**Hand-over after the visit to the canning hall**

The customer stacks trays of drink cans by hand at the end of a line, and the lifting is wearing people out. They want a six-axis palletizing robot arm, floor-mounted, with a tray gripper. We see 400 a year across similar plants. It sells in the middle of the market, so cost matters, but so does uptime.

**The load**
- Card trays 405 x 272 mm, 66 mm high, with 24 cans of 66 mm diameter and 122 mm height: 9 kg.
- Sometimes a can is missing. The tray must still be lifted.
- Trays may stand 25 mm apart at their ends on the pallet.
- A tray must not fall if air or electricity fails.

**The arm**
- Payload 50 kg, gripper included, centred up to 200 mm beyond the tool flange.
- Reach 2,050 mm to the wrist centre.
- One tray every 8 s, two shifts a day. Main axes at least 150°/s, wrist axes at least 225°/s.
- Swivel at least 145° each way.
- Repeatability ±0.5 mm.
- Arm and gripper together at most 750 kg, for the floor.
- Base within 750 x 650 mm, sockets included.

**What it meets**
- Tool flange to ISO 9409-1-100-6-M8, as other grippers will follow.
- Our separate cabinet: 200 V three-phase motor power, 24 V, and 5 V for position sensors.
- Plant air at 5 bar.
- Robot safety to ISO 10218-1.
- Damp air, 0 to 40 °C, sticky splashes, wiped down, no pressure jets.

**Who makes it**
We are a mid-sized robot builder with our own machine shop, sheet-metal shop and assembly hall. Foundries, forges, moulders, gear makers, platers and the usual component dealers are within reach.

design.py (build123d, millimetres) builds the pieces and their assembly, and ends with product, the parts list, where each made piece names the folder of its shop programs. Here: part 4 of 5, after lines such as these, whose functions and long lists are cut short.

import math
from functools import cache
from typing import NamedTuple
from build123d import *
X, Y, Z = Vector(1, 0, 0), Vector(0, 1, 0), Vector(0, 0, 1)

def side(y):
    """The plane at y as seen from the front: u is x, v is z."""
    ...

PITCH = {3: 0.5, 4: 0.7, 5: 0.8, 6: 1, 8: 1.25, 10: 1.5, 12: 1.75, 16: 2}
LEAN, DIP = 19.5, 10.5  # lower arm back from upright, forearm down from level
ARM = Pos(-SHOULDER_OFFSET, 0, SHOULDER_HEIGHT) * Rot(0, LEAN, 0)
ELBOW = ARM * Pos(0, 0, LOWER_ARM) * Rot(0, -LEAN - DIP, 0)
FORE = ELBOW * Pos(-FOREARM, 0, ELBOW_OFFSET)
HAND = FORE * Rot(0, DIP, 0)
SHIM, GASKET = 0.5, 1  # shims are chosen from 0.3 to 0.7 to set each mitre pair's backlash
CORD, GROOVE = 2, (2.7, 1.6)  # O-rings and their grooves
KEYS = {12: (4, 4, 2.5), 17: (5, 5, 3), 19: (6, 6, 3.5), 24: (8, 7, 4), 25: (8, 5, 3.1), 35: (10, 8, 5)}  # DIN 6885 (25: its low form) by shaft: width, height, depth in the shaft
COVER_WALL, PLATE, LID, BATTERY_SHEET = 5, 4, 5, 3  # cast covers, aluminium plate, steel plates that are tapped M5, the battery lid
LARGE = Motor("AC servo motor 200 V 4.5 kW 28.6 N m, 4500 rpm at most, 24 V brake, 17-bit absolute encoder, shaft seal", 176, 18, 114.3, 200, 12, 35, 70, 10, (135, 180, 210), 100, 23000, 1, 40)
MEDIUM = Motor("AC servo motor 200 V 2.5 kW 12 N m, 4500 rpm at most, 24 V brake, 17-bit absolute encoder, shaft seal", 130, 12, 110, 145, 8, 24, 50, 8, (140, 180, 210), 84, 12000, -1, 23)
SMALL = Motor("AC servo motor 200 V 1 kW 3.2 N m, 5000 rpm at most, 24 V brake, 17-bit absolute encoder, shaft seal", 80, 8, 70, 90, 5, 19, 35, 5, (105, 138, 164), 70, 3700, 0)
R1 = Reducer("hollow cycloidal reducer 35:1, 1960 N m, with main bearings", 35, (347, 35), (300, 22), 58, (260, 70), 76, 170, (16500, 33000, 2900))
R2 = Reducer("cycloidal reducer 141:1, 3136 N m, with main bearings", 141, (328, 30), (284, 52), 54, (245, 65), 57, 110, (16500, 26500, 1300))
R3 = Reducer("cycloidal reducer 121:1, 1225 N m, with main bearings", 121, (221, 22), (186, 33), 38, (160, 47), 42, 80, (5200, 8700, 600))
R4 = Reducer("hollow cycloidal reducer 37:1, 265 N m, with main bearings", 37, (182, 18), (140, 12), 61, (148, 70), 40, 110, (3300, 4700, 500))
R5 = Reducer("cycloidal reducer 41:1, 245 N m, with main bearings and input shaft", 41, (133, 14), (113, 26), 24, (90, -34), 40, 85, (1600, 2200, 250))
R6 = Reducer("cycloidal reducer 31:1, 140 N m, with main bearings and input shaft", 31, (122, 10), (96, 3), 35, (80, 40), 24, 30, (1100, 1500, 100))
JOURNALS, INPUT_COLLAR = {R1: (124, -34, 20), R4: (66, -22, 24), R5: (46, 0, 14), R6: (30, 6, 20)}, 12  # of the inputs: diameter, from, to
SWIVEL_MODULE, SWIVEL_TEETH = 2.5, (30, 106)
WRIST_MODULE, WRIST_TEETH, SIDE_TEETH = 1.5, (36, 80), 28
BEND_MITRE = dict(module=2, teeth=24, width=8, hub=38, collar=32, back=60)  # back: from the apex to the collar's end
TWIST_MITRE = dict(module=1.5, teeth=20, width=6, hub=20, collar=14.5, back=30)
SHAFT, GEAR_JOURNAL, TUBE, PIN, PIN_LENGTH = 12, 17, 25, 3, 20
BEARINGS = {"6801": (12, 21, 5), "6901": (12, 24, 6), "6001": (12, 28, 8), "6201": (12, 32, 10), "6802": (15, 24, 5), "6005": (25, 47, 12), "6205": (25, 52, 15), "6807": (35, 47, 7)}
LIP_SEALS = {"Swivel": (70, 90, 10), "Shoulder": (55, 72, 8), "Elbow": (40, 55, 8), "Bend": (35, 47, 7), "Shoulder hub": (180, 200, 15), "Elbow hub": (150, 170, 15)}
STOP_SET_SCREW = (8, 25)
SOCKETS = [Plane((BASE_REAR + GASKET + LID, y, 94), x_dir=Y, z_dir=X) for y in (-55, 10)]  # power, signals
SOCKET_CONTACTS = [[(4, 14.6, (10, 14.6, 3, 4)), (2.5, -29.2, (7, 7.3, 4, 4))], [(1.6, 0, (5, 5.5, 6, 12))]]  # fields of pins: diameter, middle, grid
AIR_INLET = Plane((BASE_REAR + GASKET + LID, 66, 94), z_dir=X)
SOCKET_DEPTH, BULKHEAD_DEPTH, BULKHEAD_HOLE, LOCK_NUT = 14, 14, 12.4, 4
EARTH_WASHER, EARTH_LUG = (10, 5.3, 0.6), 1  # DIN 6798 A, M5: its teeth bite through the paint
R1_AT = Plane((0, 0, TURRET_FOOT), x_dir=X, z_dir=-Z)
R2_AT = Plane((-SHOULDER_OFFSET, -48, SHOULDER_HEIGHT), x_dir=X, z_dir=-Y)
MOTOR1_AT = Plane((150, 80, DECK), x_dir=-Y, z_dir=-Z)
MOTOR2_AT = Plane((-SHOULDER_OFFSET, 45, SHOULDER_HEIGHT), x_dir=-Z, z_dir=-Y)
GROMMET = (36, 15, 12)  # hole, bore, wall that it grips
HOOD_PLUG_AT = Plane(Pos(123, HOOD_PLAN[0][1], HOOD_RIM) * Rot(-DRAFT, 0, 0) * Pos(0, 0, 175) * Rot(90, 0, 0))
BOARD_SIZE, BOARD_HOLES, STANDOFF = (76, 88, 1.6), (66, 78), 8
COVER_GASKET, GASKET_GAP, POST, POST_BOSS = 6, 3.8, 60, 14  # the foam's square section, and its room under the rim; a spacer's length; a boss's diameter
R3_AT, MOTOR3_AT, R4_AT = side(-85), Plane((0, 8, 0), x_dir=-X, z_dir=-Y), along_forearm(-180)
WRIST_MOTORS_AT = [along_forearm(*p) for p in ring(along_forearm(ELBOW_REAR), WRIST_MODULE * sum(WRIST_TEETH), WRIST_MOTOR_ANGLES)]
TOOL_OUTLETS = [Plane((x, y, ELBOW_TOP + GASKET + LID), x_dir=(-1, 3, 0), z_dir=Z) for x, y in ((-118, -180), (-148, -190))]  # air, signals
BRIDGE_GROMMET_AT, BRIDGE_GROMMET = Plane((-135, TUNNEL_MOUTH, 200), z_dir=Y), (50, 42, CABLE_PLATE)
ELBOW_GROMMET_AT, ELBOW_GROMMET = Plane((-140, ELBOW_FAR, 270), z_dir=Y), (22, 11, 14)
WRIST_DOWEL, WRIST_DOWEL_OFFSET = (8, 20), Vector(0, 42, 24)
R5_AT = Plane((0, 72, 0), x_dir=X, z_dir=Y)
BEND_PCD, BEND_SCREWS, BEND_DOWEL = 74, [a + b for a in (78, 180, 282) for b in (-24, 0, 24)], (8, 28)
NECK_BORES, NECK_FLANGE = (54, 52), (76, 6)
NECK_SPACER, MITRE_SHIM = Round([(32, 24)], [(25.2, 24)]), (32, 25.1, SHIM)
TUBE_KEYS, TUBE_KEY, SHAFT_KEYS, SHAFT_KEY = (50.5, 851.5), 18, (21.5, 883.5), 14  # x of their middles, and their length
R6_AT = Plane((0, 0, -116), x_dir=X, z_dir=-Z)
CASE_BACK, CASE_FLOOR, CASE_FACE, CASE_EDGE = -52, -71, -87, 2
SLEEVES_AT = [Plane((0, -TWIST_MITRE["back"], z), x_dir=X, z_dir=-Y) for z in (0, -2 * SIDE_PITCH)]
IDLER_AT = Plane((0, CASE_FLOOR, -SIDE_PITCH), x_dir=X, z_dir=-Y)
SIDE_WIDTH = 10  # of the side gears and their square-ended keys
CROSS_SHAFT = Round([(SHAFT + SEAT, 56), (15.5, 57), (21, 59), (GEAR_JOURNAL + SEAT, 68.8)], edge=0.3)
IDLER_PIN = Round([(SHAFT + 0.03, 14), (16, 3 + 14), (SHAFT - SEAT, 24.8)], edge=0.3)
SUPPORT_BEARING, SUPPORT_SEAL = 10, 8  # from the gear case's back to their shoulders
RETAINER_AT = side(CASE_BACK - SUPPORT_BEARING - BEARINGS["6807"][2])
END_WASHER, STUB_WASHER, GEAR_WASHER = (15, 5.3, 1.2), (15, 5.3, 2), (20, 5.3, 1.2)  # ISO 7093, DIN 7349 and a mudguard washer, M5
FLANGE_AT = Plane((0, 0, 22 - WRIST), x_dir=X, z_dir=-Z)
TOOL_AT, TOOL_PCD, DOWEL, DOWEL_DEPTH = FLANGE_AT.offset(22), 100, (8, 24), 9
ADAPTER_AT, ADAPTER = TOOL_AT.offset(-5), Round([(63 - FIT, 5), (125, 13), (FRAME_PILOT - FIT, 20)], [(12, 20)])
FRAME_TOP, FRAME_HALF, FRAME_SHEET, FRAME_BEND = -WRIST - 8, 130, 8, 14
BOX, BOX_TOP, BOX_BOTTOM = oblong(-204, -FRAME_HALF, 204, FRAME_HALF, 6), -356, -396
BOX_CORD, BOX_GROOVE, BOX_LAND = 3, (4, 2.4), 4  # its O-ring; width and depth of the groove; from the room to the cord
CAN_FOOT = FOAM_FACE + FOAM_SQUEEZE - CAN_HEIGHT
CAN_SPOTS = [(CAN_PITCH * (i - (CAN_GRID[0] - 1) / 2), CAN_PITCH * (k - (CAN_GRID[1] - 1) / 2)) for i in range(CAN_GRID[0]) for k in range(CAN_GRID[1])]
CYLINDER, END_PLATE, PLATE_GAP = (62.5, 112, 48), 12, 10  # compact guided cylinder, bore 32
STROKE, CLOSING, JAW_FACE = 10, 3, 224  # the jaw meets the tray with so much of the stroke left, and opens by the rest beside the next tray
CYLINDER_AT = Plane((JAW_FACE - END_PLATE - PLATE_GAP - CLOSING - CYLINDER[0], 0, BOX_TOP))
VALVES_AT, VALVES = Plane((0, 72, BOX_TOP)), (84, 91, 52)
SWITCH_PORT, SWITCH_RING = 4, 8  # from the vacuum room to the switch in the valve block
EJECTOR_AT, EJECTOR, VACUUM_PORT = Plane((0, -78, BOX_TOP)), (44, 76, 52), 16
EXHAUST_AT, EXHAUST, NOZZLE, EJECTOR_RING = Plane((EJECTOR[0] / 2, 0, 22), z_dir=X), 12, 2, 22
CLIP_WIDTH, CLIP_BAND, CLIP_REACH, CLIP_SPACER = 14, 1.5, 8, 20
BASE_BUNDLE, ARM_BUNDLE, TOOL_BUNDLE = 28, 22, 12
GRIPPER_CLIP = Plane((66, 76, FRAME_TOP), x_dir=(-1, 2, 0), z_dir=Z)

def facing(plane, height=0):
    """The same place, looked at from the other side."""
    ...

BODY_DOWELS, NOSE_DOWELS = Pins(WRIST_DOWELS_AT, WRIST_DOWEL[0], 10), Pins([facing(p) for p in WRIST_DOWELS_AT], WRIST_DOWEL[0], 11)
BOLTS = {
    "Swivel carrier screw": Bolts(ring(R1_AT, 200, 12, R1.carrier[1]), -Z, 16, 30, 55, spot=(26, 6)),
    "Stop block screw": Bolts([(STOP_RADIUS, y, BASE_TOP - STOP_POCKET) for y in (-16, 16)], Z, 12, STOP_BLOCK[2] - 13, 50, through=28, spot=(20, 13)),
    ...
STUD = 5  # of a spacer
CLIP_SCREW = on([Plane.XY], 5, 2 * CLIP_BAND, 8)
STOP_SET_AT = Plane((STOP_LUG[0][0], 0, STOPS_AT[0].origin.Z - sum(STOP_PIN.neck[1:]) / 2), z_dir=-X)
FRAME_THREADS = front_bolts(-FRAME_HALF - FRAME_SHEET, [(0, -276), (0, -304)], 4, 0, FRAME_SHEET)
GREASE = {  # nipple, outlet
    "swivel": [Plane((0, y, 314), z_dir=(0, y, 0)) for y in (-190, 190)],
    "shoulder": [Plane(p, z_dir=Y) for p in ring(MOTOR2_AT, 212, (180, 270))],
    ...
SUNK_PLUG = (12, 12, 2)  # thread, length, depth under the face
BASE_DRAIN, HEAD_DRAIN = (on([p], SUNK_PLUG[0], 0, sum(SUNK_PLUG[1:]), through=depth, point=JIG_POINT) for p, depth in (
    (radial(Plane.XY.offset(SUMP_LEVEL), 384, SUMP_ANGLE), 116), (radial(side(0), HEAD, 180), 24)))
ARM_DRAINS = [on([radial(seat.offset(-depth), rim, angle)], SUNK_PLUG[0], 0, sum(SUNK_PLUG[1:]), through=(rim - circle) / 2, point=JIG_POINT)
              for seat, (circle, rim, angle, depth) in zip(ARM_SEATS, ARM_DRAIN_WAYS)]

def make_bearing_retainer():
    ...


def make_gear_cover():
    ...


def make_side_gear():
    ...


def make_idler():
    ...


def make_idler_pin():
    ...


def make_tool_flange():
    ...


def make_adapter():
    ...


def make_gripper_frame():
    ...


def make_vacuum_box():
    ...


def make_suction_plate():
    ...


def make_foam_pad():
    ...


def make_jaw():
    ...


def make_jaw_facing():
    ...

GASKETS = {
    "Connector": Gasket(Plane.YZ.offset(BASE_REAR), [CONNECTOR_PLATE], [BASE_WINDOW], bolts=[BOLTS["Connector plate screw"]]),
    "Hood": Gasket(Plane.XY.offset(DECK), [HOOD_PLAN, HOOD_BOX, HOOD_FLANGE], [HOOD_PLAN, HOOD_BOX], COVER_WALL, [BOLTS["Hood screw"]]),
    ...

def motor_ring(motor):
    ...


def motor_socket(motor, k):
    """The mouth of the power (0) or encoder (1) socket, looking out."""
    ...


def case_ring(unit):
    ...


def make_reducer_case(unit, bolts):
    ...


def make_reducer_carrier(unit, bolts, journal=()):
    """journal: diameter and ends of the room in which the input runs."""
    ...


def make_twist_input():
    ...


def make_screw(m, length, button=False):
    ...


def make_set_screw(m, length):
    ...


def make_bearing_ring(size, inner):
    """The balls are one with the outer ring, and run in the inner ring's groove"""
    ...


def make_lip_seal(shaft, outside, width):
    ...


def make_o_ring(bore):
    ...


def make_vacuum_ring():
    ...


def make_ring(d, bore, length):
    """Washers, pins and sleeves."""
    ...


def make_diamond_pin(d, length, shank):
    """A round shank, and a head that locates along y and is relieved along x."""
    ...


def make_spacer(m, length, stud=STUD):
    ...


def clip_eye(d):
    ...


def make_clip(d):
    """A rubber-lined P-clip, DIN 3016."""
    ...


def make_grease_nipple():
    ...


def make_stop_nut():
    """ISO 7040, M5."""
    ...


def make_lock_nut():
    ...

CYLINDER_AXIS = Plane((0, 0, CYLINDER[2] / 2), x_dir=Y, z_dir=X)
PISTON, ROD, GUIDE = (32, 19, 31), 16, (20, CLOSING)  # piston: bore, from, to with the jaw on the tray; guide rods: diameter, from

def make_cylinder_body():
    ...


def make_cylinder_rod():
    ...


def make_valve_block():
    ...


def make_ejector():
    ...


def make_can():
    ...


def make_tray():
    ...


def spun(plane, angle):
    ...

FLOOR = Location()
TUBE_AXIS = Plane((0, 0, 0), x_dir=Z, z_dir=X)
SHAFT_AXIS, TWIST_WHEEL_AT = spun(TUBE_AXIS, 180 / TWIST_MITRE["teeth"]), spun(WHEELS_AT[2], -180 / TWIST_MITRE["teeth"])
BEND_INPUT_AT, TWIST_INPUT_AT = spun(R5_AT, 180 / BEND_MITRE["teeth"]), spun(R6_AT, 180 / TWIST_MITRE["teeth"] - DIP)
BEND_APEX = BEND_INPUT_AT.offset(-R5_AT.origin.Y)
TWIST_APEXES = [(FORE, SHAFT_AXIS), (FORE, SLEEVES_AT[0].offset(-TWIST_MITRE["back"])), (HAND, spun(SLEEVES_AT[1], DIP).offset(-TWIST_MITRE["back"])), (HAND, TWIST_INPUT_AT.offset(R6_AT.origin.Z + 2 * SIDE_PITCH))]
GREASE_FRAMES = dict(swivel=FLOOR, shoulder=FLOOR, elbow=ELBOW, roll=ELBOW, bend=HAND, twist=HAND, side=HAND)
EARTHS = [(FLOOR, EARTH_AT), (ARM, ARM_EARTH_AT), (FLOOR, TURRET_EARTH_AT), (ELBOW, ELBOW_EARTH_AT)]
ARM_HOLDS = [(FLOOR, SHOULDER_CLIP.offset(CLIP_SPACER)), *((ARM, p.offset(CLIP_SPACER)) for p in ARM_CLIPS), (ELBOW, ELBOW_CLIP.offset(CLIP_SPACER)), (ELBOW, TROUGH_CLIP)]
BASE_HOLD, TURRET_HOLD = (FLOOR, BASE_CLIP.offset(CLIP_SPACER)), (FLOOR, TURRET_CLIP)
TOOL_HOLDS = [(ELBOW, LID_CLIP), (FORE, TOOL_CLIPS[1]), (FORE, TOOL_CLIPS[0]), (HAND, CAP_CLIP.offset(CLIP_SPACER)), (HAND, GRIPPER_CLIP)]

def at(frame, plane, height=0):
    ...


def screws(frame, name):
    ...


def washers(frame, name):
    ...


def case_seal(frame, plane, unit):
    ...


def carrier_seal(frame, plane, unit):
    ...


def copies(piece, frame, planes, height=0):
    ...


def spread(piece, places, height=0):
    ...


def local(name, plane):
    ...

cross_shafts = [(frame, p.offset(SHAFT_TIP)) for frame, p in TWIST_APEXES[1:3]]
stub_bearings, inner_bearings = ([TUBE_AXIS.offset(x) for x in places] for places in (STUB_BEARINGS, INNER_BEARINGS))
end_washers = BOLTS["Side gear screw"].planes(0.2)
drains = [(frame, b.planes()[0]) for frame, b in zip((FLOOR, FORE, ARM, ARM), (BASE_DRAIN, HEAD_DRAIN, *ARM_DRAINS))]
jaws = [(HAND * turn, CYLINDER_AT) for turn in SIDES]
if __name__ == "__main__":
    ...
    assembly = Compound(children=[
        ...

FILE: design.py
        at(HAND, side(CASE_BACK), SUPPORT_SEAL - LIP_SEALS["Bend"][2]) * make_lip_seal(*LIP_SEALS["Bend"]),  # Bend lip seal-1
        at(HAND, side(CASE_BACK), SUPPORT_BEARING) * make_bearing_ring("6807", True),  # Bearing 6807 inner-1
        at(HAND, side(CASE_BACK), SUPPORT_BEARING) * make_bearing_ring("6807", False),  # Bearing 6807 outer-1
        at(HAND, RETAINER_AT) * make_bearing_retainer(),  # Bearing retainer-1
        *screws(HAND, "Retainer screw"),  # Retainer screw
        *spread(make_side_gear(), cross_shafts, CROSS_SHAFT.outside[2][1]),  # Side gear
        at(HAND, IDLER_AT, -IDLER_PIN.outside[0][1]) * make_idler_pin(),  # Idler pin-1
        at(HAND, IDLER_AT, 3) * make_bearing_ring("6001", True),  # Bearing 6001 inner-1
        at(HAND, IDLER_AT, 3) * make_bearing_ring("6001", False),  # Bearing 6001 outer-1
        at(HAND, spun(IDLER_AT, 180 / SIDE_TEETH - DIP), 1) * make_idler(),  # Idler-1
        *spread(make_ring(*END_WASHER), [(HAND, end_washers[1]), (FORE, BOLTS["Tail screw"].planes(0.2)[0])]),  # End washer
        *copies(make_ring(*GEAR_WASHER), HAND, end_washers[::2]),  # Gear washer
        *screws(FORE, "Tail screw"),  # Tail screw
        *screws(HAND, "Side gear screw"),  # Side gear screw
        HAND * make_gear_cover(),  # Gear cover-1
        *screws(HAND, "Gear cover screw"),  # Gear cover screw
        at(HAND, R6_AT) * make_reducer_case(R6, local("Twist case", R6_AT)),  # Twist reducer case-1
        at(HAND, R6_AT) * make_reducer_carrier(R6, local("Tool flange", R6_AT), JOURNALS[R6]),  # Twist reducer carrier-1
        at(HAND, TWIST_INPUT_AT) * make_twist_input(),  # Twist reducer input-1
        case_seal(HAND, R6_AT, R6),  # Twist case O-ring-1
        carrier_seal(HAND, R6_AT, R6),  # Twist carrier O-ring-1
        *screws(HAND, "Twist case screw"),  # Twist case screw
        at(HAND, FLANGE_AT) * make_tool_flange(),  # Tool flange-1
        *screws(HAND, "Tool flange screw"),  # Tool flange screw

        *spread(make_lock_nut(), [(FLOOR, AIR_INLET), *((ELBOW, p) for p in TOOL_OUTLETS)], -LID - LOCK_NUT),  # Lock nut
        *spread(make_grease_nipple(), [(GREASE_FRAMES[name], ports[0]) for name, ports in GREASE.items()]),  # Grease nipple
        *spread(make_screw(6, 6, True), [(GREASE_FRAMES[name], ports[1]) for name, ports in GREASE.items()]),  # Drain plug
        *spread(make_set_screw(*SUNK_PLUG[:2]), drains, -SUNK_PLUG[2]),  # Sunk plug
        *spread(make_spacer(5, CLIP_SPACER), [BASE_HOLD, *ARM_HOLDS[:4], TOOL_HOLDS[3]], -CLIP_SPACER),  # Clip spacer
        *spread(make_clip(BASE_BUNDLE), [BASE_HOLD, TURRET_HOLD]),  # Base cable clip
        *spread(make_clip(ARM_BUNDLE), ARM_HOLDS),  # Arm cable clip
        *spread(make_clip(TOOL_BUNDLE), TOOL_HOLDS),  # Tool cable clip
        *spread(make_screw(CLIP_SCREW.m, CLIP_SCREW.length), [BASE_HOLD, *ARM_HOLDS, *TOOL_HOLDS[:-1], TURRET_HOLD], CLIP_SCREW.grip),  # Clip screw
        *screws(HAND, "Hose clip screw"),  # Hose clip screw
        at(HAND, facing(GRIPPER_CLIP, -FRAME_SHEET)) * make_stop_nut(),  # Hose clip nut-1

        at(HAND, TOOL_AT) * Pos(TOOL_PCD / 2, 0, -DOWEL_DEPTH) * make_diamond_pin(*DOWEL, DOWEL_DEPTH),  # Dowel-1
        at(HAND, ADAPTER_AT) * make_adapter(),  # Adapter-1
        HAND * make_gripper_frame(),  # Gripper frame-1
        *copies(make_screw(FRAME_THREADS.m, FRAME_SHEET, True), HAND, FRAME_THREADS.planes()),  # Frame plug
        *washers(HAND, "Gripper screw"),  # Gripper washer
        *screws(HAND, "Gripper screw"),  # Gripper screw
        HAND * make_vacuum_box(),  # Vacuum box-1
        *screws(HAND, "Frame screw"),  # Frame screw
        *screws(HAND, "Rear frame screw"),  # Rear frame screw
        HAND * Pos(0, 0, BOX_BOTTOM + BOX_GROOVE[1] / 2) * make_vacuum_ring(),  # Vacuum O-ring-1
        HAND * make_suction_plate(),  # Suction plate-1
        *screws(HAND, "Suction plate screw"),  # Suction plate screw
        HAND * make_foam_pad(),  # Foam pad-1
        *spread(make_cylinder_body(), jaws),  # Cylinder body
        *spread(make_cylinder_rod(), jaws),  # Cylinder rod
        *screws(HAND, "Cylinder screw"),  # Cylinder screw
        *spread(make_jaw(), [(frame, Plane.XY) for frame, _ in jaws]),  # Jaw
        *spread(make_jaw_facing(), [(frame, Plane.XY) for frame, _ in jaws]),  # Jaw facing
        *[screw for frame, _ in jaws for screw in screws(frame, "Jaw screw")],  # Jaw screw
        at(HAND, VALVES_AT) * make_valve_block(),  # Valve block-1
        at(HAND, VALVES_AT, GROOVE[1] / 2) * make_o_ring(SWITCH_RING),  # Switch O-ring-1
        *screws(HAND, "Valve screw"),  # Valve screw
        at(HAND, EJECTOR_AT) * make_ejector(),  # Ejector-1
        at(HAND, EJECTOR_AT, GROOVE[1] / 2) * make_o_ring(EJECTOR_RING),  # Ejector O-ring-1
        *screws(HAND, "Ejector screw"),  # Ejector screw
        HAND * Pos(0, 0, CAN_FOOT) * make_tray(),  # Tray-1
        *copies(make_can(), HAND, [Plane((x, y, CAN_FOOT)) for x, y in CAN_SPOTS]),  # Can
    ])

    # ------------------------------------------------------------ pieces

    CREAM, BLACK, DARK, STEEL, BLUE = "#e4e3c3 paint", "black paint", "blackened steel", "steel", "#2c3a80 paint"
    IRON, CAST_ALLOY, ALLOY, SHEET_ALLOY = "ductile iron", "aluminium A356", "aluminium 6061-T6", "aluminium 5052-H32"
    GEAR_STEEL, SHAFT_STEEL, C45, MILD = "case-hardening steel 16MnCr5", "alloy steel 42CrMo4", "steel C45", "mild steel S235"
    MADE = [
        (IRON, CREAM, ["Base", "Turret", "Lower arm"]),
        (CAST_ALLOY, CREAM, ["Elbow housing", "Forearm", "Wrist body", "Bend housing", "Motor hood", "Wrist motor hood", "Shoulder cover", "Elbow cover"]),
        (ALLOY, CREAM, ["Gear case", "Wrist cap"]),
        (ALLOY, "aluminium", ["Vacuum box", "Shoulder liner", "Elbow liner"]),
        (ALLOY, "black anodised aluminium", ["Adapter"]),
        (SHEET_ALLOY, CREAM, ["Gear cover"]),
        (SHEET_ALLOY, BLUE, ["Gripper frame"]),
        (SHEET_ALLOY, "aluminium", ["Suction plate"]),
        (MILD, CREAM, ["Connector plate", "Battery lid", "Shoulder plate", "Arm lid", "Junction lid"]),
        (MILD, BLACK, ["Elbow plate", "Jaw"]),
        (GEAR_STEEL, STEEL, ["Swivel pinion", "Swivel wheel", "Roll pinion", "Bend pinion", "Twist pinion", "Roll wheel", "Bend wheel", "Twist wheel", "Side gear", "Idler"]),
        (SHAFT_STEEL, STEEL, ["Bend tube", "Twist shaft", "Bend stub", "Twist stub", "Cross shaft", "Idler pin"]),
        (C45, STEEL, ["Cable tube", "Tube spacer", "Bearing sleeve", "Neck sleeve", "Neck spacer", "Tool flange"]),
        (C45, DARK, ["Stop block"]),
        (MILD, DARK, ["Stop pin", "Bearing retainer"]),
        (MILD, "zinc steel", ["Cable pan"]),
        ("stainless steel 304", STEEL, ["Neck shim", "Sleeve shim"]),
        ("rubber NBR", "black rubber", ["Jaw facing", *(f"{name} gasket" for name, gasket in GASKETS.items() if gasket.bolts)]),
        ("foam", "black foam", ["Foam pad", "Shoulder gasket", "Elbow gasket"]),
        ("FR4", "green", ["Battery board"]),
    ]
    pieces = {name: {"folder": name.lower().replace(" ", "_"), "material": material, "finish": finish} for material, finish, names in MADE for name in names}

    def bought(name, what, finish, grams=0, **more):
        pieces[name] = {"bought": what, "finish": finish, **({"grams": round(grams)} if grams else {}), **more}

    def thread(m, start, end, male=False):
        return {"male": male, "d": m, "pitch": PITCH[m], "from": list(start), "to": list(end)}

    def threads(b):
        return [thread(b.m, p, p - b.way * b.thread) for p in b.at]

    def stud(m, length):
        return thread(m, (0, 0, 0), (0, 0, -length), True)

    painted_screws = ("Gear cover screw", "Battery lid screw", "Twist case screw", "Arm lid screw", "Roll case screw", "Elbow cover rear screw")
    for name, b in {**BOLTS, "Clip screw": CLIP_SCREW}.items():
        bought(name, f"{'ISO7380' if b.button else 'ISO4762'} M{b.m}x{b.length}", CREAM if name in painted_screws else "zinc steel" if b.button else DARK)
    for name, motor in (("Large", LARGE), ("Elbow", MEDIUM), ("Wrist", SMALL)):
        bought(f"{name} motor stator", motor.name, BLACK, 0.58 * motor.grams)
        bought(f"{name} motor rotor", motor.name, STEEL, 0.24 * motor.grams, threads=[thread(motor.end_m, Z * motor.shaft_length, Z * (motor.shaft_length - 20))])
        bought(f"{name} motor brake", motor.name, BLACK, 0.16 * motor.grams)
        bought(f"{name} motor encoder", motor.name, "black plastic", 0.02 * motor.grams)
        bought(f"{name} motor O-ring", f"ORING {motor_ring(motor)}x{CORD}", "black rubber", material="rubber NBR")
    for name, unit, output, wheel in (("Swivel", R1, local("Swivel carrier", R1_AT), local("Swivel wheel", R1_AT)),
                                      ("Shoulder", R2, local("Shoulder carrier", Plane(ARM.inverse() * R2_AT.location)), None),
                                      ("Elbow", R3, local("Elbow carrier", Plane(ARM.inverse() * at(ELBOW, R3_AT))), None),
                                      ("Roll", R4, local("Forearm", Plane(FORE.inverse() * at(ELBOW, R4_AT))), local("Roll wheel", R4_AT)),
                                      ("Bend", R5, None, None), ("Twist", R6, local("Tool flange", R6_AT), None)):
        for part, grams, b in zip(("case", "carrier", "input"), unit.grams, (None, output, wheel)):
            bought(f"{name} reducer {part}", unit.name, DARK if part != "case" else STEEL if unit is R6 else CREAM, grams, material="steel", **({"threads": threads(b)} if b else {}))
        bought(f"{name} case O-ring", f"ORING {case_ring(unit)}x{CORD}", "black rubber", material="rubber NBR")
        bought(f"{name} carrier O-ring", f"ORING {unit.seal}x{CORD}", "black rubber", material="rubber NBR")
    for name, bore in (("Spigot", NECK_FLANGE[0]), ("Ejector", EJECTOR_RING), ("Switch", SWITCH_RING)):
        bought(f"{name} O-ring", f"ORING {bore}x{CORD}", "black rubber", material="rubber NBR")
    bought("Vacuum O-ring", f"O-ring 370 x {BOX_CORD}, laid in its oblong groove", "black rubber", material="rubber NBR")
    for size in BEARINGS:  # all with two lip seals
        for part in ("inner", "outer"):
            bought(f"Bearing {size} {part}", f"ball bearing {size} C3, 35 x 47 x 7" if size == "6807" else f"BEARING {size}", STEEL)
    for name, size in LIP_SEALS.items():
        bought(f"{name} lip seal", "rotary shaft seal DIN 3760 {} x {} x {}".format(*size), "black rubber", material="rubber FKM")
    for name, gear in (("Bend", BEND_MITRE), ("Twist", TWIST_MITRE)):
        bought(f"{name} mitre gear", "hardened and ground mitre bevel gear, module {module}, {teeth} teeth, finished bore with keyway".format(**gear), STEEL, material="steel")
    for name, shaft, length in (("Tube", TUBE, TUBE_KEY), ("Shaft", SHAFT, SHAFT_KEY)):
        bought(f"{name} key", f"parallel key DIN 6885 {KEYS[shaft][0]} x {KEYS[shaft][1]} x {length}", STEEL, material="steel")
    bought("Gear key", "parallel key DIN 6885 B {} x {} x {}".format(*KEYS[GEAR_JOURNAL][:2], SIDE_WIDTH), STEEL, material="steel")
    bought("Mitre shim", f"shim ring {TUBE} x {MITRE_SHIM[0]} x {SHIM}", STEEL, material="steel")
    for name, m, length, foot in (("Board", 3, STANDOFF, BATTERY_SHEET), ("Cover", 5, POST, STUD), ("Clip", 5, CLIP_SPACER, STUD)):
        bought(f"{name} spacer", f"hexagon spacer M{m} x {length}, male and female, stud {foot}", "zinc steel", threads=[stud(m, foot), thread(m, Z * length, Z * (length - 2 * m))])
    for name, d in (("Base", BASE_BUNDLE), ("Arm", ARM_BUNDLE), ("Tool", TOOL_BUNDLE)):
        bought(f"{name} cable clip", f"rubber-lined P-clip DIN 3016, {d} mm", "zinc steel")
    for name, what in (("Air inlet", "push-in bulkhead union for 6 mm hose"), ("Air outlet", "push-in bulkhead elbow for 6 mm hose"), ("Tool socket", "angled M12 feed-through, 8 pins")):
        bought(name, what, "black plastic", 12, threads=[{**stud(12, BULKHEAD_DEPTH), "pitch": 1}])
    bought("Lock nut", "lock nut M12 x 1", "brass", threads=[{**thread(12, (0, 0, 0), Z * LOCK_NUT), "pitch": 1}])
    bought("Power socket", "modular heavy-duty bulkhead connector 24 B, 400 V, leading earth contact, four modules of 3 x 40 A (10 mm2) and two of 8 x 16 A (4 mm2)", "grey paint", 480)
    bought("Signal socket", "heavy-duty bulkhead connector 16 B, 72 crimp contacts, 250 V 10 A", "grey paint", 300)
    bought("Stop sleeve", "urethane sleeve 46 x 40 x 28, 90 Shore A", "black plastic", 14)
    bought("Buffer", "urethane buffer 50 x 20 with M6 stud", "#d8d2a8 plastic", 70, threads=[stud(6, 6)])
    for name, (hole, bore, _) in (("Grommet", GROMMET), ("Elbow grommet", ELBOW_GROMMET), ("Bridge grommet", BRIDGE_GROMMET)):
        bought(name, f"split cable grommet {bore} x {hole}", "black rubber", material="rubber NBR")
    bought("Grease nipple", "grease nipple DIN 71412 A M6", "brass", threads=[stud(6, 5.5)])
    # The grease rooms' plugs are sealed and locked in their threads; after a greasing they go back in with anaerobic thread sealant
    SEALED = "with sealing thread lock coat DIN 267-27"
    bought("Drain plug", f"ISO7380 M6x6 {SEALED}", "zinc steel")
    bought("Sunk plug", f"ISO4026 M{SUNK_PLUG[0]}x{SUNK_PLUG[1]} {SEALED}", DARK)
    bought("Stop set screw", "ISO4026 M{}x{}".format(*STOP_SET_SCREW), DARK)
    bought("Frame plug", f"ISO7380 M{FRAME_THREADS.m}x{FRAME_SHEET}", BLUE)
    bought("Hose clip nut", "ISO7040 M5", "zinc steel")
    for name, m in (("Forearm", 6), ("Wrist body", 8), ("Gripper", 8)):  # 300 HV
        bought(f"{name} washer", f"ISO7089 M{m}", "zinc steel")
    bought("Pad plug", "ISO7380 M6x6", CREAM)
    bought("Cross pin", f"coiled spring pin ISO 8748, {PIN} x {PIN_LENGTH}", DARK, material="spring steel")
    for name, (d, length), shank in (("Dowel", DOWEL, DOWEL_DEPTH), ("Wrist diamond pin", WRIST_DOWEL, BODY_DOWELS.depth)):  # each is pressed in with its relief toward the axis
        bought(name, f"hardened diamond locating pin, head {d} g6 x {length - shank}, shank {d} m6 x {shank}", STEEL, material="steel")
    bought("Wrist dowel", "ISO2338 {}x{}".format(*WRIST_DOWEL), STEEL)
    bought("Bend dowel", "coiled spring pin ISO 8748, {} x {}".format(*BEND_DOWEL), DARK, material="spring steel")
    bought("Earth lock washer", "serrated lock washer DIN 6798 A 5.3", "zinc steel")
    bought("End washer", "large washer ISO 7093, 5 x 15", "zinc steel")
    bought("Stub washer", "thick washer DIN 7349, 5.3 x 15 x 2", "zinc steel")
    bought("Gear washer", "mudguard washer 5.3 x 20", "zinc steel")
    # Without 24 V the gripper grips; without air, check valves keep the jaws shut and the vacuum in. The cans are let go by the blow-off valve alone
    CYLINDER_NAME = f"guided pneumatic cylinder, bore {PISTON[0]}, stroke {STROKE}, 6 bar, with a pilot check valve in its closing port"
    bought("Cylinder body", CYLINDER_NAME, "aluminium", 1100)
    bought("Cylinder rod", CYLINDER_NAME, "chrome", 800, threads=[thread(BOLTS["Jaw screw"].m, p, p - X * END_PLATE) for p in local("Jaw", CYLINDER_AT).at])
    bought("Valve block", "valve terminal, three 5/2 valves that grip when not energised and a normally closed 3/2 blow-off valve, each 24 V 1 W, "
                          "2.5 bar regulator for the jaws, vacuum switch ported through its base, M12 socket", "dark grey plastic", 540)
    bought("Ejector", "multi-stage vacuum ejector, 200 l/min, with non-return valve, blow-off port on its vacuum side and silencer, flange-mounted", "black plastic", 250)
    bought("Tray", "cardboard tray for 24 cans", "#a9825f card", 90, material="card", prop=True)
    bought("Can", "filled drink can 355 ml", "#d9803a paint", 370, prop=True)

    # ------------------------------------------------------------ order of assembly; each step also says which body its copies belong to

    bodies = {"base": []}
    UP, DOWN, FRONT, BACK = Z, -Z, -Y, Y

    def point(frame, p=(0, 0, 0)):
        return [round(v, 3) for v in (frame * Pos(Vector(p))).position]

    def way(frame, v):
        return [round(c, 6) for c in (frame * Pos(v)).position - frame.position]

    AFT, AHEAD, ABOVE, BELOW = (way(ELBOW, v) for v in (X, -X, Z, -Z))

    def named(name, *numbers):
        return [f"{name}-{n}" for n in numbers or range(1, len(BOLTS[name].at) + 1 if name in BOLTS else 2)]

    def of(body, name, *numbers):
        bodies.setdefault(body, []).extend(named(name, *numbers))
        return named(name, *numbers)

    def put(names, start=None, travel=0):
        return {"put": names, **({"from": list(start), "travel": travel} if start else {})}

    def fit(body, name, start, travel, *numbers):
        return put(of(body, name, *numbers), start, travel)

    def drive(body, frame, name, *numbers, travel=0):
        b = BOLTS[f"{name} screw"]
        return fit(body, f"{name} screw", way(frame, b.way), travel or b.length + 15, *numbers)

    def swung_in(body, frame, name, axis, *parts):
        """Screws round the forearm, and their washers, come from the side and then along it."""
        b = BOLTS[f"{name} screw"]
        outward = [(p - axis.origin).project_to_plane(Plane((0, 0, 0), z_dir=axis.z_dir)).normalized() for p in b.at]
        return [{"put": of(body, f"{name} {part}", n), "path": [way(frame, b.way * (b.length + 10 if part == "screw" else 3)), way(frame, v * 150)]}
                for n, v in enumerate(outward, 1) for part in (*parts, "screw")]

    def group(name, steps, start, travel):
        return [{"group": name, "steps": steps}, put([f"@{name}"], start, travel)]

    def reducer(name, case, carrier, shaft):
        return of(case, f"{name} reducer case") + of(carrier, f"{name} reducer carrier") + of(shaft, f"{name} reducer input")

    def motor_steps(size, n, link, rotor, shaft_way):
        return [put([c for part in ("stator", "brake", "encoder") for c in of(link, f"{size} motor {part}", n)] + of(rotor, f"{size} motor rotor", n)), fit(link, f"{size} motor O-ring", shaft_way, 90, n)]

    def reducer_steps(name, case, carrier, shaft, out):
        return [put(reducer(name, case, carrier, shaft)), fit(case, f"{name} case O-ring", -Vector(out), 80), fit(carrier, f"{name} carrier O-ring", out, 30)]

    def bearing(size, n, inner, outer, start, travel):
        return put(of(inner, f"Bearing {size} inner", n) + of(outer, f"Bearing {size} outer", n), start, travel)

    def clip(body, kind, n, screw, start, travel=40):
        return [fit(body, f"{kind} cable clip", start, travel, n), fit(body, "Clip screw", start, travel, screw)]

    def pinned(body, n):
        frame, apex = TWIST_APEXES[n - 1]
        return [fit(body, "Twist mitre gear", way(frame, -apex.z_dir), 40, n), fit(body, "Cross pin", way(frame, apex.x_dir), 70, n - 1)]

    def dropped_in(body, name, n, apex):
        """A key that goes along its shaft from the apex, and then into its seat."""
        return {"put": of(body, name, n), "path": [way(FORE, apex.x_dir * 3.5), way(FORE, apex.z_dir * -50)]}

    def cartridge(name, n, link, shaft):
        return group(name, [put(of(shaft, "Cross shaft", n)), bearing("6901", 2 * n, shaft, link, BACK, 70), fit(link, "Bearing sleeve", BACK, 70, n), bearing("6901", 2 * n - 1, shaft, link, BACK, 40),
                            *pinned(shaft, n + 1), fit(shaft, "Gear key", way(TWIST_APEXES[n][0], TWIST_APEXES[n][1].x_dir), 20, n), fit(link, "Sleeve shim", BACK, 40, n)], FRONT, 60)

    def hub_plate(name, body, frame, *more):
        """The liner finds its seal before the plate's screws are tightened."""
        steps = [put(of(body, f"{name} plate")), fit(body, f"{name} liner", BACK, 20), drive(body, frame, f"{name} liner"), *more]
        return [fit("lower arm", f"{name} hub lip seal", FRONT, 30), *group(f"{name.lower()} plate", steps, FRONT, 60), drive(body, frame, f"{name} plate")]

    KEY_WAY = way(FORE, SHAFT_AXIS.x_dir)
    neck = [
        put(of("bend tube", "Bend stub")), bearing("6005", 2, "bend tube", "forearm", AHEAD, 90), fit("bend tube", "Neck spacer", AHEAD, 80), fit("forearm", "Neck sleeve", AHEAD, 140),
        bearing("6005", 1, "bend tube", "forearm", AHEAD, 50), fit("bend tube", "Mitre shim", AHEAD, 40, 1), fit("bend tube", "Tube key", ABOVE, 30, 1), fit("bend tube", "Bend mitre gear", AHEAD, 40, 1),
        *group("twist stub", [put(of("twist shaft", "Twist stub")), bearing("6802", 1, "twist shaft", "bend tube", AHEAD, 110)], AFT, 160),
        *(bearing("6801", n, "twist shaft", "bend tube", AHEAD, 40) for n in (2, 1)),
        dropped_in("twist shaft", "Shaft key", 1, SHAFT_AXIS),
        fit("twist shaft", "Twist mitre gear", AHEAD, 40, 1), fit("twist shaft", "Stub washer", AHEAD, 20), drive("twist shaft", FORE, "Stub"), fit("forearm", "Neck shim", AHEAD, 150),
    ]
    wrist = [
        put(of("forearm", "Wrist body")), fit("forearm", "Wrist dowel", AFT, 30), fit("forearm", "Wrist diamond pin", AFT, 30), fit("forearm", "Sunk plug", AHEAD, 30, 2),
        fit("bend housing", "Bend housing", DOWN, 160), fit("forearm", "Bend dowel", BACK, 30, 1, 2),
        *cartridge("upper cartridge", 1, "forearm", "cross shaft"), drive("forearm", FORE, "Upper sleeve"),
        *cartridge("lower cartridge", 2, "bend housing", "lower shaft"), drive("bend housing", HAND, "Lower sleeve"),
        *group("neck cartridge", neck, AFT, 160), drive("forearm", FORE, "Neck"), fit("forearm", "Spigot O-ring", AFT, 30),
        # The input shaft stands on an anvil, through the carrier's bore, while its mitre gear is pressed on
        *group("bend reducer", [*reducer_steps("Bend", "bend housing", "forearm", "bend input", FRONT), fit("bend input", "Mitre shim", FRONT, 40, 2),
                                dropped_in("bend input", "Tube key", 3, BEND_APEX), fit("bend input", "Bend mitre gear", FRONT, 40, 2)], BACK, 70),
        drive("forearm", FORE, "Bend carrier"), fit("bend housing", "Wrist cap", BACK, 30), drive("bend housing", HAND, "Bend case"),
        *group("twist reducer", [*reducer_steps("Twist", "bend housing", "flange", "twist input", DOWN), *pinned("twist input", 4)], DOWN, 50), drive("bend housing", HAND, "Twist case"),
        # The gear case is centred on both sleeves, by its bore and by its bearing, before its screws go in
        *group("gear case", [put(of("bend housing", "Gear case")), fit("bend housing", "Bend lip seal", BACK, 20), bearing("6807", 1, "forearm", "bend housing", FRONT, 40),
                             fit("bend housing", "Bearing retainer", FRONT, 40), drive("bend housing", HAND, "Retainer", travel=40), fit("bend housing", "Idler pin", FRONT, 40)], FRONT, 50),
        drive("bend housing", HAND, "Gear case"), *group("idler", [put(of("idler", "Idler")), bearing("6001", 1, "bend housing", "idler", FRONT, 20)], FRONT, 30),
        *(put(of("cross shaft", name, 1) + of("lower shaft", name, 2), FRONT, 30) for name in ("Side gear", "Gear washer")), fit("bend housing", "End washer", FRONT, 30, 1),
        put([c for n, body in enumerate(("cross shaft", "bend housing", "lower shaft"), 1) for c in of(body, "Side gear screw", n)], FRONT, 30),
        fit("bend housing", "Gear cover", FRONT, 20), drive("bend housing", HAND, "Gear cover"),
        fit("flange", "Tool flange", DOWN, 20), drive("flange", HAND, "Tool flange"), fit("flange", "Drain plug", DOWN, 20, 6),
        put(of("bend housing", "Grease nipple", 5, 6) + of("bend housing", "Drain plug", 5), BACK, 50),
        *(fit("bend housing", name, port.z_dir, 20, 7) for name, port in zip(("Grease nipple", "Drain plug"), GREASE["side"])),
    ]
    forearm = [  # the bend tube stands out of its nose, and is backed there while its wheel is pressed on
        put(of("forearm", "Forearm")),
        *group("bend tube", [put(of("bend tube", "Bend tube")), bearing("6205", 1, "bend tube", "forearm", AFT, 140), fit("bend tube", "Tube spacer", AFT, 120), fit("bend tube", "Tube key", ABOVE, 30, 2)], AFT, 620),
        *group("roll reducer", [*reducer_steps("Roll", "elbow", "forearm", "roll input", AHEAD), fit("roll input", "Roll wheel", AFT, 20), drive("roll input", ELBOW, "Roll wheel")], AFT, 170),
        *swung_in("forearm", FORE, "Forearm", TUBE_AXIS, "washer"), fit("bend tube", "Bend wheel", AFT, 80),
        *group("twist shaft", [put(of("twist shaft", "Twist shaft")), bearing("6201", 1, "twist shaft", "bend tube", AFT, 60), fit("twist shaft", "Shaft key", KEY_WAY, 30, 2), fit("twist shaft", "Twist wheel", AFT, 50),
                               bearing("6201", 2, "twist shaft", "elbow", AFT, 30), fit("twist shaft", "End washer", AFT, 20, 2), drive("twist shaft", FORE, "Tail")], AFT, 760),
        *group("wrist", wrist, AHEAD, 60), *swung_in("forearm", FORE, "Wrist body", TUBE_AXIS, "washer"),
    ]
    elbow = [
        put(of("elbow", "Elbow housing")),
        *group("elbow reducer", reducer_steps("Elbow", "elbow", "lower arm", "elbow rotor", FRONT), FRONT, 260), drive("elbow", ELBOW, "Elbow case"), fit("elbow", "Elbow lip seal", BACK, 40),
        *group("elbow motor", motor_steps("Elbow", 1, "elbow", "elbow rotor", FRONT), BACK, 220), drive("elbow", ELBOW, "Elbow motor", travel=230), drive("elbow rotor", ELBOW, "Elbow input", travel=120),
        put(of("elbow", "Grease nipple", 3, 4) + of("elbow", "Drain plug", 3, 4), BACK, 30), fit("elbow", "Elbow grommet", BACK, 30),
        fit("elbow", "Buffer", AFT, 20, 1), fit("elbow", "Buffer", BELOW, 20, 2),
    ]
    turret = [
        put(of("turret", "Turret")), fit("turret", "Swivel lip seal", DOWN, 100), fit("turret", "Earth lock washer", UP, 20, 3),
        *(fit("turret", f"Stop {part}", out, travel, *numbers) for part in ("pin", "sleeve") for out, travel, numbers in ((DOWN, 70, [1]), (FRONT, 280, [2, 3]))),
        fit("turret", "Stop set screw", STOP_SET_AT.z_dir, 40), drive("turret", FLOOR, "Stop pin"),
        *group("swivel reducer", [*reducer_steps("Swivel", "turret", "base", "swivel input", DOWN), fit("swivel input", "Swivel wheel", UP, 30), drive("swivel input", FLOOR, "Swivel wheel")], DOWN, 80),
        drive("turret", FLOOR, "Swivel case"),
        *group("base", [put(of("base", "Base")), fit("base", "Cable tube", UP, 50), fit("base", "Stop block", UP, 30), drive("base", FLOOR, "Stop block"),
                        fit("base", "Sunk plug", BASE_DRAIN.way, 30), fit("base", "Clip spacer", DOWN, 20), fit("base", "Earth lock washer", DOWN, 20)], DOWN, 190),
        drive("base", FLOOR, "Swivel carrier"),
    ]
    vacuum_head = [
        put(of("flange", "Vacuum box")), fit("flange", "Vacuum O-ring", DOWN, 20), fit("flange", "Suction plate", DOWN, 20), drive("flange", HAND, "Suction plate"), fit("flange", "Foam pad", DOWN, 20),
        *(put(of("flange", "Cylinder body", n) + of(jaw, "Cylinder rod", n), UP, 30) for n, jaw in ((1, "right jaw"), (2, "left jaw"))), drive("flange", HAND, "Cylinder"),
        *group("valves", [put(of("flange", "Valve block")), fit("flange", "Switch O-ring", DOWN, 20)], UP, 70), drive("flange", HAND, "Valve"),
        *group("ejector", [put(of("flange", "Ejector")), fit("flange", "Ejector O-ring", DOWN, 20)], UP, 70), drive("flange", HAND, "Ejector"),
    ]
    order = [
        *group("swivel unit", turret, None, 0),
        *group("swivel motor", [*motor_steps("Large", 1, "turret", "swivel rotor", DOWN), fit("swivel rotor", "Swivel pinion", DOWN, 90), drive("swivel rotor", FLOOR, "Swivel pinion", travel=100)], UP, 480),
        drive("turret", FLOOR, "Swivel motor"),
        *group("shoulder reducer", reducer_steps("Shoulder", "turret", "lower arm", "shoulder rotor", FRONT), FRONT, 300), drive("turret", FLOOR, "Shoulder case"), fit("turret", "Shoulder lip seal", BACK, 40),
        *group("shoulder motor", motor_steps("Large", 2, "turret", "shoulder rotor", FRONT), BACK, 240), drive("turret", FLOOR, "Shoulder motor"), drive("shoulder rotor", FLOOR, "Shoulder input", travel=120),
        fit("turret", "Grommet", BACK, 90), fit("turret", "Grease nipple", FRONT, 80, 1), put(of("turret", "Grease nipple", 2) + of("turret", "Drain plug", 1, 2), BACK, 30),
        *group("lower arm", [put(of("lower arm", "Lower arm")), *(fit("lower arm", "Sunk plug", way(ARM, b.way), 30, n) for n, b in enumerate(ARM_DRAINS, 3))], FRONT, 220),
        fit("lower arm", "Earth lock washer", BACK, 160, 2), drive("lower arm", ARM, "Shoulder carrier", travel=170),
        *group("elbow", elbow, BACK, 150), drive("lower arm", ARM, "Elbow carrier", travel=140),
        *group("forearm", forearm, AHEAD, 130), *swung_in("elbow", ELBOW, "Roll case", R4_AT),
        *(step for n, axis in enumerate(("roll", "bend", "twist"), 1) for step in group(f"{axis} motor", [
            *motor_steps("Wrist", n, "elbow", f"{axis} rotor", AHEAD), fit(f"{axis} rotor", f"{axis.title()} pinion", AHEAD, 50), drive(f"{axis} rotor", ELBOW, "Wrist pinion", n, travel=70)], AFT, 300)),
        drive("elbow", ELBOW, "Wrist motor"),
        *hub_plate("Shoulder", "turret", FLOOR), fit("turret", "Clip spacer", FRONT, 20, 2), fit("turret", "Cover spacer", FRONT, 20, 1, 2, 3, 4),
        *hub_plate("Elbow", "elbow", ELBOW, fit("elbow", "Bridge grommet", BACK, 20)), fit("elbow", "Clip spacer", FRONT, 20, 5), fit("elbow", "Cover spacer", FRONT, 20, 5, 6, 7, 8, 9),
        fit("elbow", "Earth lock washer", AFT, 20, 4), fit("lower arm", "Arm gasket", BACK, 20, 1, 2), fit("base", "Connector gasket", X, 20), fit("turret", "Hood gasket", UP, 260),

        fit("elbow", "Junction gasket", ABOVE, 20), fit("elbow", "Wrist hood gasket", AFT, 230),
        # The harness is pulled in here. Its clips are closed with each axis in the middle of its range
        drive("base", FLOOR, "Earth"), drive("turret", FLOOR, "Turret earth"), drive("lower arm", ARM, "Arm earth", travel=160), drive("elbow", ELBOW, "Elbow earth"),
        *clip("base", "Base", 1, 1, DOWN), *clip("turret", "Base", 2, 11, FRONT, 290), *clip("turret", "Arm", 1, 2, FRONT), *clip("elbow", "Arm", 4, 5, FRONT), *clip("elbow", "Arm", 5, 6, ABOVE),
        *(step for n in (1, 2) for step in group(f"arm lid {n}", [put(of("lower arm", "Arm lid", n)), fit("lower arm", "Clip spacer", FRONT, 20, n + 2), *clip("lower arm", "Arm", n + 1, n + 2, FRONT)], BACK, 70)),
        drive("lower arm", ARM, "Arm lid"),
        *group("connector plate", [put(of("base", "Connector plate")), put(of("base", "Power socket") + of("base", "Signal socket") + of("base", "Air inlet"), X, 30),
                                   drive("base", FLOOR, "Socket"), fit("base", "Lock nut", -X, 30, 1)], X, 30),
        drive("base", FLOOR, "Connector plate"), fit("base", "Cable pan", DOWN, 20), drive("base", FLOOR, "Cable pan"),
        *group("junction lid", [put(of("elbow", "Junction lid")), put(of("elbow", "Air outlet") + of("elbow", "Tool socket"), ABOVE, 30),
                                fit("elbow", "Lock nut", BELOW, 30, 2, 3), *clip("elbow", "Tool", 1, 7, ABOVE)], ABOVE, 30),
        drive("elbow", ELBOW, "Junction lid"),
        fit("turret", "Motor hood", UP, 260), drive("turret", FLOOR, "Hood"), fit("turret", "Pad plug", HOOD_PLUG_AT.z_dir, 20, 2), fit("turret", "Battery gasket", FRONT, 20),
        *group("battery lid", [put(of("turret", "Battery lid")), fit("turret", "Board spacer", BACK, 15, 1, 2, 3, 4), fit("turret", "Battery board", BACK, 15), drive("turret", FLOOR, "Board")], FRONT, 60),
        drive("turret", FLOOR, "Battery lid"),
        *(step for name, body, frame in (("Shoulder", "turret", FLOOR), ("Elbow", "elbow", ELBOW))
          for step in (*group(f"{name.lower()} cover", [put(of(body, f"{name} cover")), fit(body, f"{name} gasket", BACK, 20)], FRONT, 90), drive(body, frame, f"{name} cover"))),
        drive("elbow", ELBOW, "Elbow cover rear"),
        fit("elbow", "Wrist motor hood", AFT, 230), drive("elbow", ELBOW, "Wrist hood"),
        fit("forearm", "Pad plug", FRONT, 20), *clip("forearm", "Tool", 2, 8, BACK), *clip("forearm", "Tool", 3, 9, BACK), fit("bend housing", "Clip spacer", BACK, 20, 6), *clip("bend housing", "Tool", 4, 10, BACK),
        fit("flange", "Dowel", DOWN, 30), fit("flange", "Adapter", DOWN, 30), fit("flange", "Gripper frame", DOWN, 30), fit("flange", "Frame plug", FRONT, 20, 1, 2),
        fit("flange", "Gripper washer", DOWN, 20, *range(1, len(BOLTS["Gripper screw"].at) + 1)), drive("flange", HAND, "Gripper"),
        fit("flange", "Tool cable clip", UP, 40, 5), drive("flange", HAND, "Hose clip"), fit("flange", "Hose clip nut", DOWN, 20),
        *group("vacuum head", vacuum_head, DOWN, 110), drive("flange", HAND, "Frame"), drive("flange", HAND, "Rear frame"),
        *(step for n, jaw, out in ((1, "right jaw", X), (2, "left jaw", -X))
          for step in (*group(jaw, [put(of(jaw, "Jaw", n)), fit(jaw, "Jaw facing", -out, 20, n)], out, 40), fit(jaw, "Jaw screw", out, 30, *range(4 * n - 3, 4 * n + 1)))),
        *group("load", [put(of("flange", "Tray")), fit("flange", "Can", UP, 80, *range(1, len(CAN_SPOTS) + 1))], DOWN, 140),
    ]

    PRESSED = [  # the keyed wheels and mitre gears take their torque by the key; grommets hold by their rubber
        ("Cable tube-1", "Base-1"), ("Swivel lip seal-1", "Turret-1"), ("Shoulder lip seal-1", "Turret-1"), ("Grommet-1", "Turret-1"),
        ("Elbow lip seal-1", "Elbow housing-1"), ("Bridge grommet-1", "Elbow plate-1"), ("Elbow grommet-1", "Elbow housing-1"), ("Bend lip seal-1", "Gear case-1"),
        ("Shoulder hub lip seal-1", "Lower arm-1"), ("Elbow hub lip seal-1", "Lower arm-1"),
        # Of each bearing, only the ring that turns against its load is tight
        *((f"Bearing {size} inner-{n}", seat) for size, seat in (("6201", "Twist shaft-1"), ("6005", "Bend stub-1"), ("6801", "Twist stub-1")) for n in (1, 2)),
        ("Bearing 6205 inner-1", "Bend tube-1"), ("Bearing 6802 inner-1", "Twist stub-1"), *((f"Bearing 6901 inner-{n}", f"Cross shaft-{(n + 1) // 2}") for n in (1, 2, 3, 4)),
        ("Bearing 6807 outer-1", "Gear case-1"), ("Bearing 6001 outer-1", "Idler-1"), ("Idler pin-1", "Gear case-1"),
        ("Bend wheel-1", "Bend tube-1"), ("Twist wheel-1", "Twist shaft-1"), ("Bend mitre gear-1", "Bend stub-1"), ("Bend mitre gear-2", "Bend reducer input-1"),
        ("Twist mitre gear-1", "Twist stub-1"), ("Side gear-1", "Cross shaft-1"), ("Side gear-2", "Cross shaft-2"),  # drawn on by the shafts' end threads
        *((f"Cross pin-{n}", shaft) for n, shaft in enumerate(("Cross shaft-1", "Cross shaft-2", "Twist reducer input-1"), 1)),
        ("Dowel-1", "Tool flange-1"), *((pin, "Wrist body-1") for pin in ("Wrist dowel-1", "Wrist diamond pin-1", "Bend dowel-1", "Bend dowel-2")),
    ]
    GLUED = [
        ("Foam pad-1", "Suction plate-1"), ("Jaw facing-1", "Jaw-1"), ("Jaw facing-2", "Jaw-2"), ("Shoulder gasket-1", "Shoulder cover-1"), ("Elbow gasket-1", "Elbow cover-1"),
        *((f"Stop sleeve-{n}", f"Stop pin-{n}") for n in (1, 2, 3)), ("Bearing 6201 outer-1", "Bend wheel-1"),  # retaining compound; this bearing locates the twist shaft
    ]

    # ------------------------------------------------------------ motion

    def hinge(name, link, moves, frame, plane, travel=None):
        return {"name": name, "type": "hinge", "on": link, "moves": moves, "at": point(frame, plane.origin), "axis": way(frame, plane.z_dir), **({"range": travel} if travel else {})}

    def shaft(name, link, frame, plane):
        return hinge(name, link, name, frame, plane)

    def geared(follows, leader, ratio, *between):
        return {"follows": follows, "drive": leader, "ratio": ratio, "between": list(between)}

    def reduced(follows, axis, ratio, output):
        return {**geared(follows, axis, ratio, f"{axis.title()} reducer input-1", f"{axis.title()} reducer {output}-1"), "unit": True}

    def servo(axis, size, n, rated, peak, speed, **more):
        return {"joint": axis, "by": [f"{size} motor stator-{n}", f"{size} motor rotor-{n}"], "rated": rated, "peak": peak, "speed": speed, "brake": True, **more}

    SWIVEL_STAGE, WRIST_STAGE = SWIVEL_TEETH[1] / SWIVEL_TEETH[0], WRIST_TEETH[1] / WRIST_TEETH[0]
    joints = [
        hinge("swivel", "base", "turret", FLOOR, facing(R1_AT), [-165, 165]),
        hinge("shoulder", "turret", "lower arm", FLOOR, facing(R2_AT), [-135 - LEAN, 80 - LEAN]),
        hinge("elbow", "lower arm", "elbow", ELBOW, facing(R3_AT), [-70 + LEAN + DIP, 180 + LEAN + DIP]),
        hinge("roll", "elbow", "forearm", ELBOW, R4_AT, [-360, 360]),
        hinge("bend", "forearm", "bend housing", FORE, R5_AT, [-125 + 90 - DIP, 125 + 90 - DIP]),
        hinge("twist", "bend housing", "flange", HAND, R6_AT, [-450, 450]),
        shaft("swivel input", "turret", FLOOR, facing(R1_AT)), shaft("swivel rotor", "turret", FLOOR, facing(MOTOR1_AT)),
        shaft("shoulder rotor", "turret", FLOOR, facing(MOTOR2_AT)), shaft("elbow rotor", "elbow", ELBOW, facing(MOTOR3_AT)),
        shaft("roll input", "elbow", ELBOW, R4_AT), *(shaft(f"{axis} rotor", "elbow", ELBOW, p) for axis, p in zip(("roll", "bend", "twist"), WRIST_MOTORS_AT)),
        shaft("bend input", "bend housing", FORE, R5_AT), shaft("bend tube", "forearm", FORE, facing(stub_bearings[0])),
        shaft("twist input", "bend housing", HAND, R6_AT), shaft("lower shaft", "bend housing", HAND, SLEEVES_AT[1]), shaft("idler", "bend housing", HAND, IDLER_AT),
        shaft("cross shaft", "bend housing", FORE, SLEEVES_AT[0]), shaft("twist shaft", "elbow", FORE, facing(stub_bearings[0])),
        # The tray stops the jaws at 0; without one they close 3 mm further
        *({"name": jaw, "type": "slide", "on": "flange", "moves": jaw, "at": point(frame * CYLINDER_AT.location, CYLINDER_AXIS.origin), "axis": way(frame, X), "range": [0, STROKE - CLOSING]} for jaw, (frame, _) in zip(("right jaw", "left jaw"), jaws)),
    ]
    couples = [
        reduced("swivel input", "swivel", -R1.ratio, "carrier"), geared("swivel rotor", "swivel input", -SWIVEL_STAGE, "Swivel pinion-1", "Swivel wheel-1"),
        reduced("shoulder rotor", "shoulder", R2.ratio, "carrier"), reduced("elbow rotor", "elbow", -R3.ratio, "carrier"),
        reduced("roll input", "roll", R4.ratio, "carrier"), geared("roll rotor", "roll input", -WRIST_STAGE, "Roll pinion-1", "Roll wheel-1"),
        # The mitre pair is 1:1; the 1/41 less is the bend housing's own turn. Motor 5 also turns by the roll angle
        reduced("bend input", "bend", -R5.ratio, "carrier"), geared("bend tube", "bend input", 1 - 1 / R5.ratio, "Bend mitre gear-1", "Bend mitre gear-2"),
        geared("bend rotor", "bend tube", -WRIST_STAGE, "Bend pinion-1", "Bend wheel-1"),
        reduced("twist input", "twist", R6.ratio, "carrier"), geared("lower shaft", "twist input", -1, "Twist mitre gear-3", "Twist mitre gear-4"),
        geared("idler", "lower shaft", -1, "Idler-1", "Side gear-2"), geared("cross shaft", "idler", -1, "Side gear-1", "Idler-1"),
        geared("twist shaft", "cross shaft", 1, "Twist mitre gear-1", "Twist mitre gear-2"), geared("twist rotor", "twist shaft", -WRIST_STAGE, "Twist pinion-1", "Twist wheel-1"),
    ]

    # ------------------------------------------------------------ wiring

    def place(frame, plane, direction="out"):
        return {"at": point(frame, plane.origin), direction: way(frame, plane.z_dir)}

    def end(copy, by, frame, plane, **more):
        return {"on": copy, "by": by, **place(frame, plane), **more}

    def clipped(copy, frame, plane, d, **more):
        return {"by": copy, **place(at(frame, plane), clip_eye(d), "along"), **more}

    def breakout(frame, origin, along):
        return place(frame, Plane(origin, z_dir=along), "along")

    def led(frame, *points):
        return [point(frame, p) for p in points]

    def sleeved(*via, cover="braid"):
        return {"via": list(via), "cover": cover}

    # Rails, all from the cabinet through the two sockets on the base:
    #   200 V three-phase and earth, one servo amplifier an axis: 40 A on axes 1 and 2, 17 A on 3, 5.7 A on 4 to 6 (power socket, four pins an axis).
    #   The power socket's 40 A contacts: 1-9 the phases of axes 1 to 3, 10-12 earth to motors 1 and 2 and the turret, 13 (the leading one) to the base.
    #   Its 16 A contacts: 1-9 the phases of axes 4 to 6, 10-15 earth to motors 3 to 6, the lower arm and the elbow housing.
    #   5 V, 0.15 A, an RS-485 pair and the screen to each encoder (signal socket, five pins an axis).
    #   24 V, 0.3 A to the gripper's four valves, and its vacuum switch back (signal socket, pins 31-37).
    #   24 V brake outputs, 0.9 A down to 0.4 A each (signal socket, pins 49-60). The stop circuit cuts amplifiers and brakes.
    # The cabinet fuses each rail.
    # 3.6 V from the battery board keeps the encoders' turn counts, 0.05 mA each.
    AXIS_MOTORS = [("Large", 1, LARGE, FLOOR, MOTOR1_AT), ("Large", 2, LARGE, FLOOR, MOTOR2_AT), ("Elbow", 1, MEDIUM, ELBOW, MOTOR3_AT),
                   *(("Wrist", n, SMALL, ELBOW, p) for n, p in enumerate(WRIST_MOTORS_AT, 1))]
    FEEDS = {LARGE: (10, 40, 20, 0.9), MEDIUM: (4, 17, 22, 0.8), SMALL: (1, 5.7, 22, 0.4)}  # the motor's mm2 and amps, the brake's AWG and amps
    MOTOR_EARTHS = ["power.10", "power.11", *(f"wrist power.{pin}" for pin in range(10, 14))]
    ENCODER_CORES = [("5V", "red", 0.15), ("0V", "black", 0.15), ("SD+", "blue", 0.02), ("SD-", "violet", 0.02), ("SCREEN", "screen", 0)]
    TOOL_CORES = [("24V", "brown", 0.3), ("0V", "blue", 0.3), ("VACUUM", "white", 0.05), ("RIGHT_JAW", "green", 0.05), ("LEFT_JAW", "yellow", 0.05),
                  ("HELD", "grey", 0.01), ("BLOW_OFF", "pink", 0.05)]
    TOOL_CABLE, AIR_HOSE = {"kind": "7x0.14 black robot cable", "d": 5}, {"kind": "black PU hose 6x4", "d": 6}

    ends = {
        **{name: end("Connector plate-1", f"heavy-duty {pins}", Pos(Z * SOCKET_CONTACTS[k][field][1]), facing(SOCKETS[k], -SOCKET_DEPTH), drawn=("Power socket-1", "Signal socket-1")[k], amps=amps, mm2=mm2)
           for name, k, field, pins, amps, mm2 in (("power", 0, 0, 13, 40, 10), ("wrist power", 0, 1, 16, 16, 4), ("signal", 1, 0, 72, 10, 2.5))},
        "air in": end("Air inlet-1", "fitting", FLOOR, facing(AIR_INLET, -BULKHEAD_DEPTH)),
        "air out": end("Air outlet-1", "fitting", ELBOW, facing(TOOL_OUTLETS[0], -BULKHEAD_DEPTH)),
        "tool": end("Junction lid-1", "M12 8", ELBOW, facing(TOOL_OUTLETS[1], -BULKHEAD_DEPTH), drawn="Tool socket-1"),
        "battery": {"board": "Battery board-1", "ref": "J1"},
        **{name: end(f"Earth lock washer-{n}", "ring M5", frame, Plane(p.offset(EARTH_WASHER[2]).origin, z_dir=out), row=way(frame, p.z_dir), after=f"{name.capitalize()} screw-1")
           for n, ((frame, p), (name, out)) in enumerate(zip(EARTHS, (("earth", X), ("arm earth", Z), ("turret earth", -X), ("elbow earth", Z))), 1)},
    }
    wires = [["PE", pin, f"{lug}.1", f"{mm2} mm2 PTFE flex 600 V green-yellow", 0]
             for pin, lug, mm2 in (("power.13", "earth", 10), ("power.12", "turret earth", 10), ("wrist power.14", "arm earth", 2.5), ("wrist power.15", "elbow earth", 2.5))]
    cables = [{**AIR_HOSE, "from": "air in", "to": "air out"},
              {**TOOL_CABLE, "from": "signal", "to": "tool", "cores": [[f"TOOL_{net}", str(30 + k), str(k), colour, amps] for k, (net, colour, amps) in enumerate(TOOL_CORES, 1)]}]
    for axis, (size, n, motor, frame, plane) in enumerate(AXIS_MOTORS, 1):
        mm2, amps, gauge, brake = FEEDS[motor]
        plugs = (f"M{motor.socket} 6", "M12 8") if motor.hand else ("Mini-Fit 2x3", "Micro-Fit 2x4")
        for k, (name, part, plug) in enumerate(zip(("motor", "encoder"), ("brake", "encoder"), plugs)):
            ends[f"{name} {axis}"] = end(f"{size} motor {part}-{n}", plug, at(frame, plane), motor_socket(motor, k), **({"fitted_in_place": True} if motor.hand else {"row": [0, 1, 0], "keyed": "by lead length and axis tag"}))
        field, before = ("power", 3 * (axis - 1)) if axis <= 3 else ("wrist power", 3 * (axis - 4))
        wires += [[f"M{axis}_{net}", f"{field}.{before + k}", f"motor {axis}.{k}", f"{mm2} mm2 PTFE flex 600 V {colour}", amps] for k, (net, colour) in enumerate((("U", "red"), ("V", "white"), ("W", "black")), 1)]
        wires.append(["PE", MOTOR_EARTHS[axis - 1], f"motor {axis}.4", f"{mm2} mm2 PTFE flex 600 V green-yellow", 0])
        wires += [[f"M{axis}_{net}", f"signal.{46 + 2 * axis + k}", f"motor {axis}.{4 + k}", f"AWG{gauge} PTFE flex 600 V {colour}", brake] for k, (net, colour) in enumerate((("BRAKE+", "orange"), ("BRAKE-", "blue")), 1)]
        cables.append({"kind": "2x0.14 robot cable", "d": 3, "from": "battery", "to": f"encoder {axis}",
                       "cores": [[net, str(2 * axis - 2 + k), str(5 + k), colour, 0.001] for k, (net, colour) in enumerate((("VBAT", "red"), ("GND", "black")), 1)]})
        cables.append({"kind": "4x0.14 screened robot cable", "d": 4.4, "from": "signal", "to": f"encoder {axis}",
                       "cores": [[f"E{axis}_{net}", str(5 * axis - 5 + k), str(k), colour, load] for k, (net, colour, load) in enumerate(ENCODER_CORES, 1)]})

    main_harness = {
        "name": "Arm", "after": "Wrist hood gasket-1", "ends": ends, "wires": wires, "cables": cables,
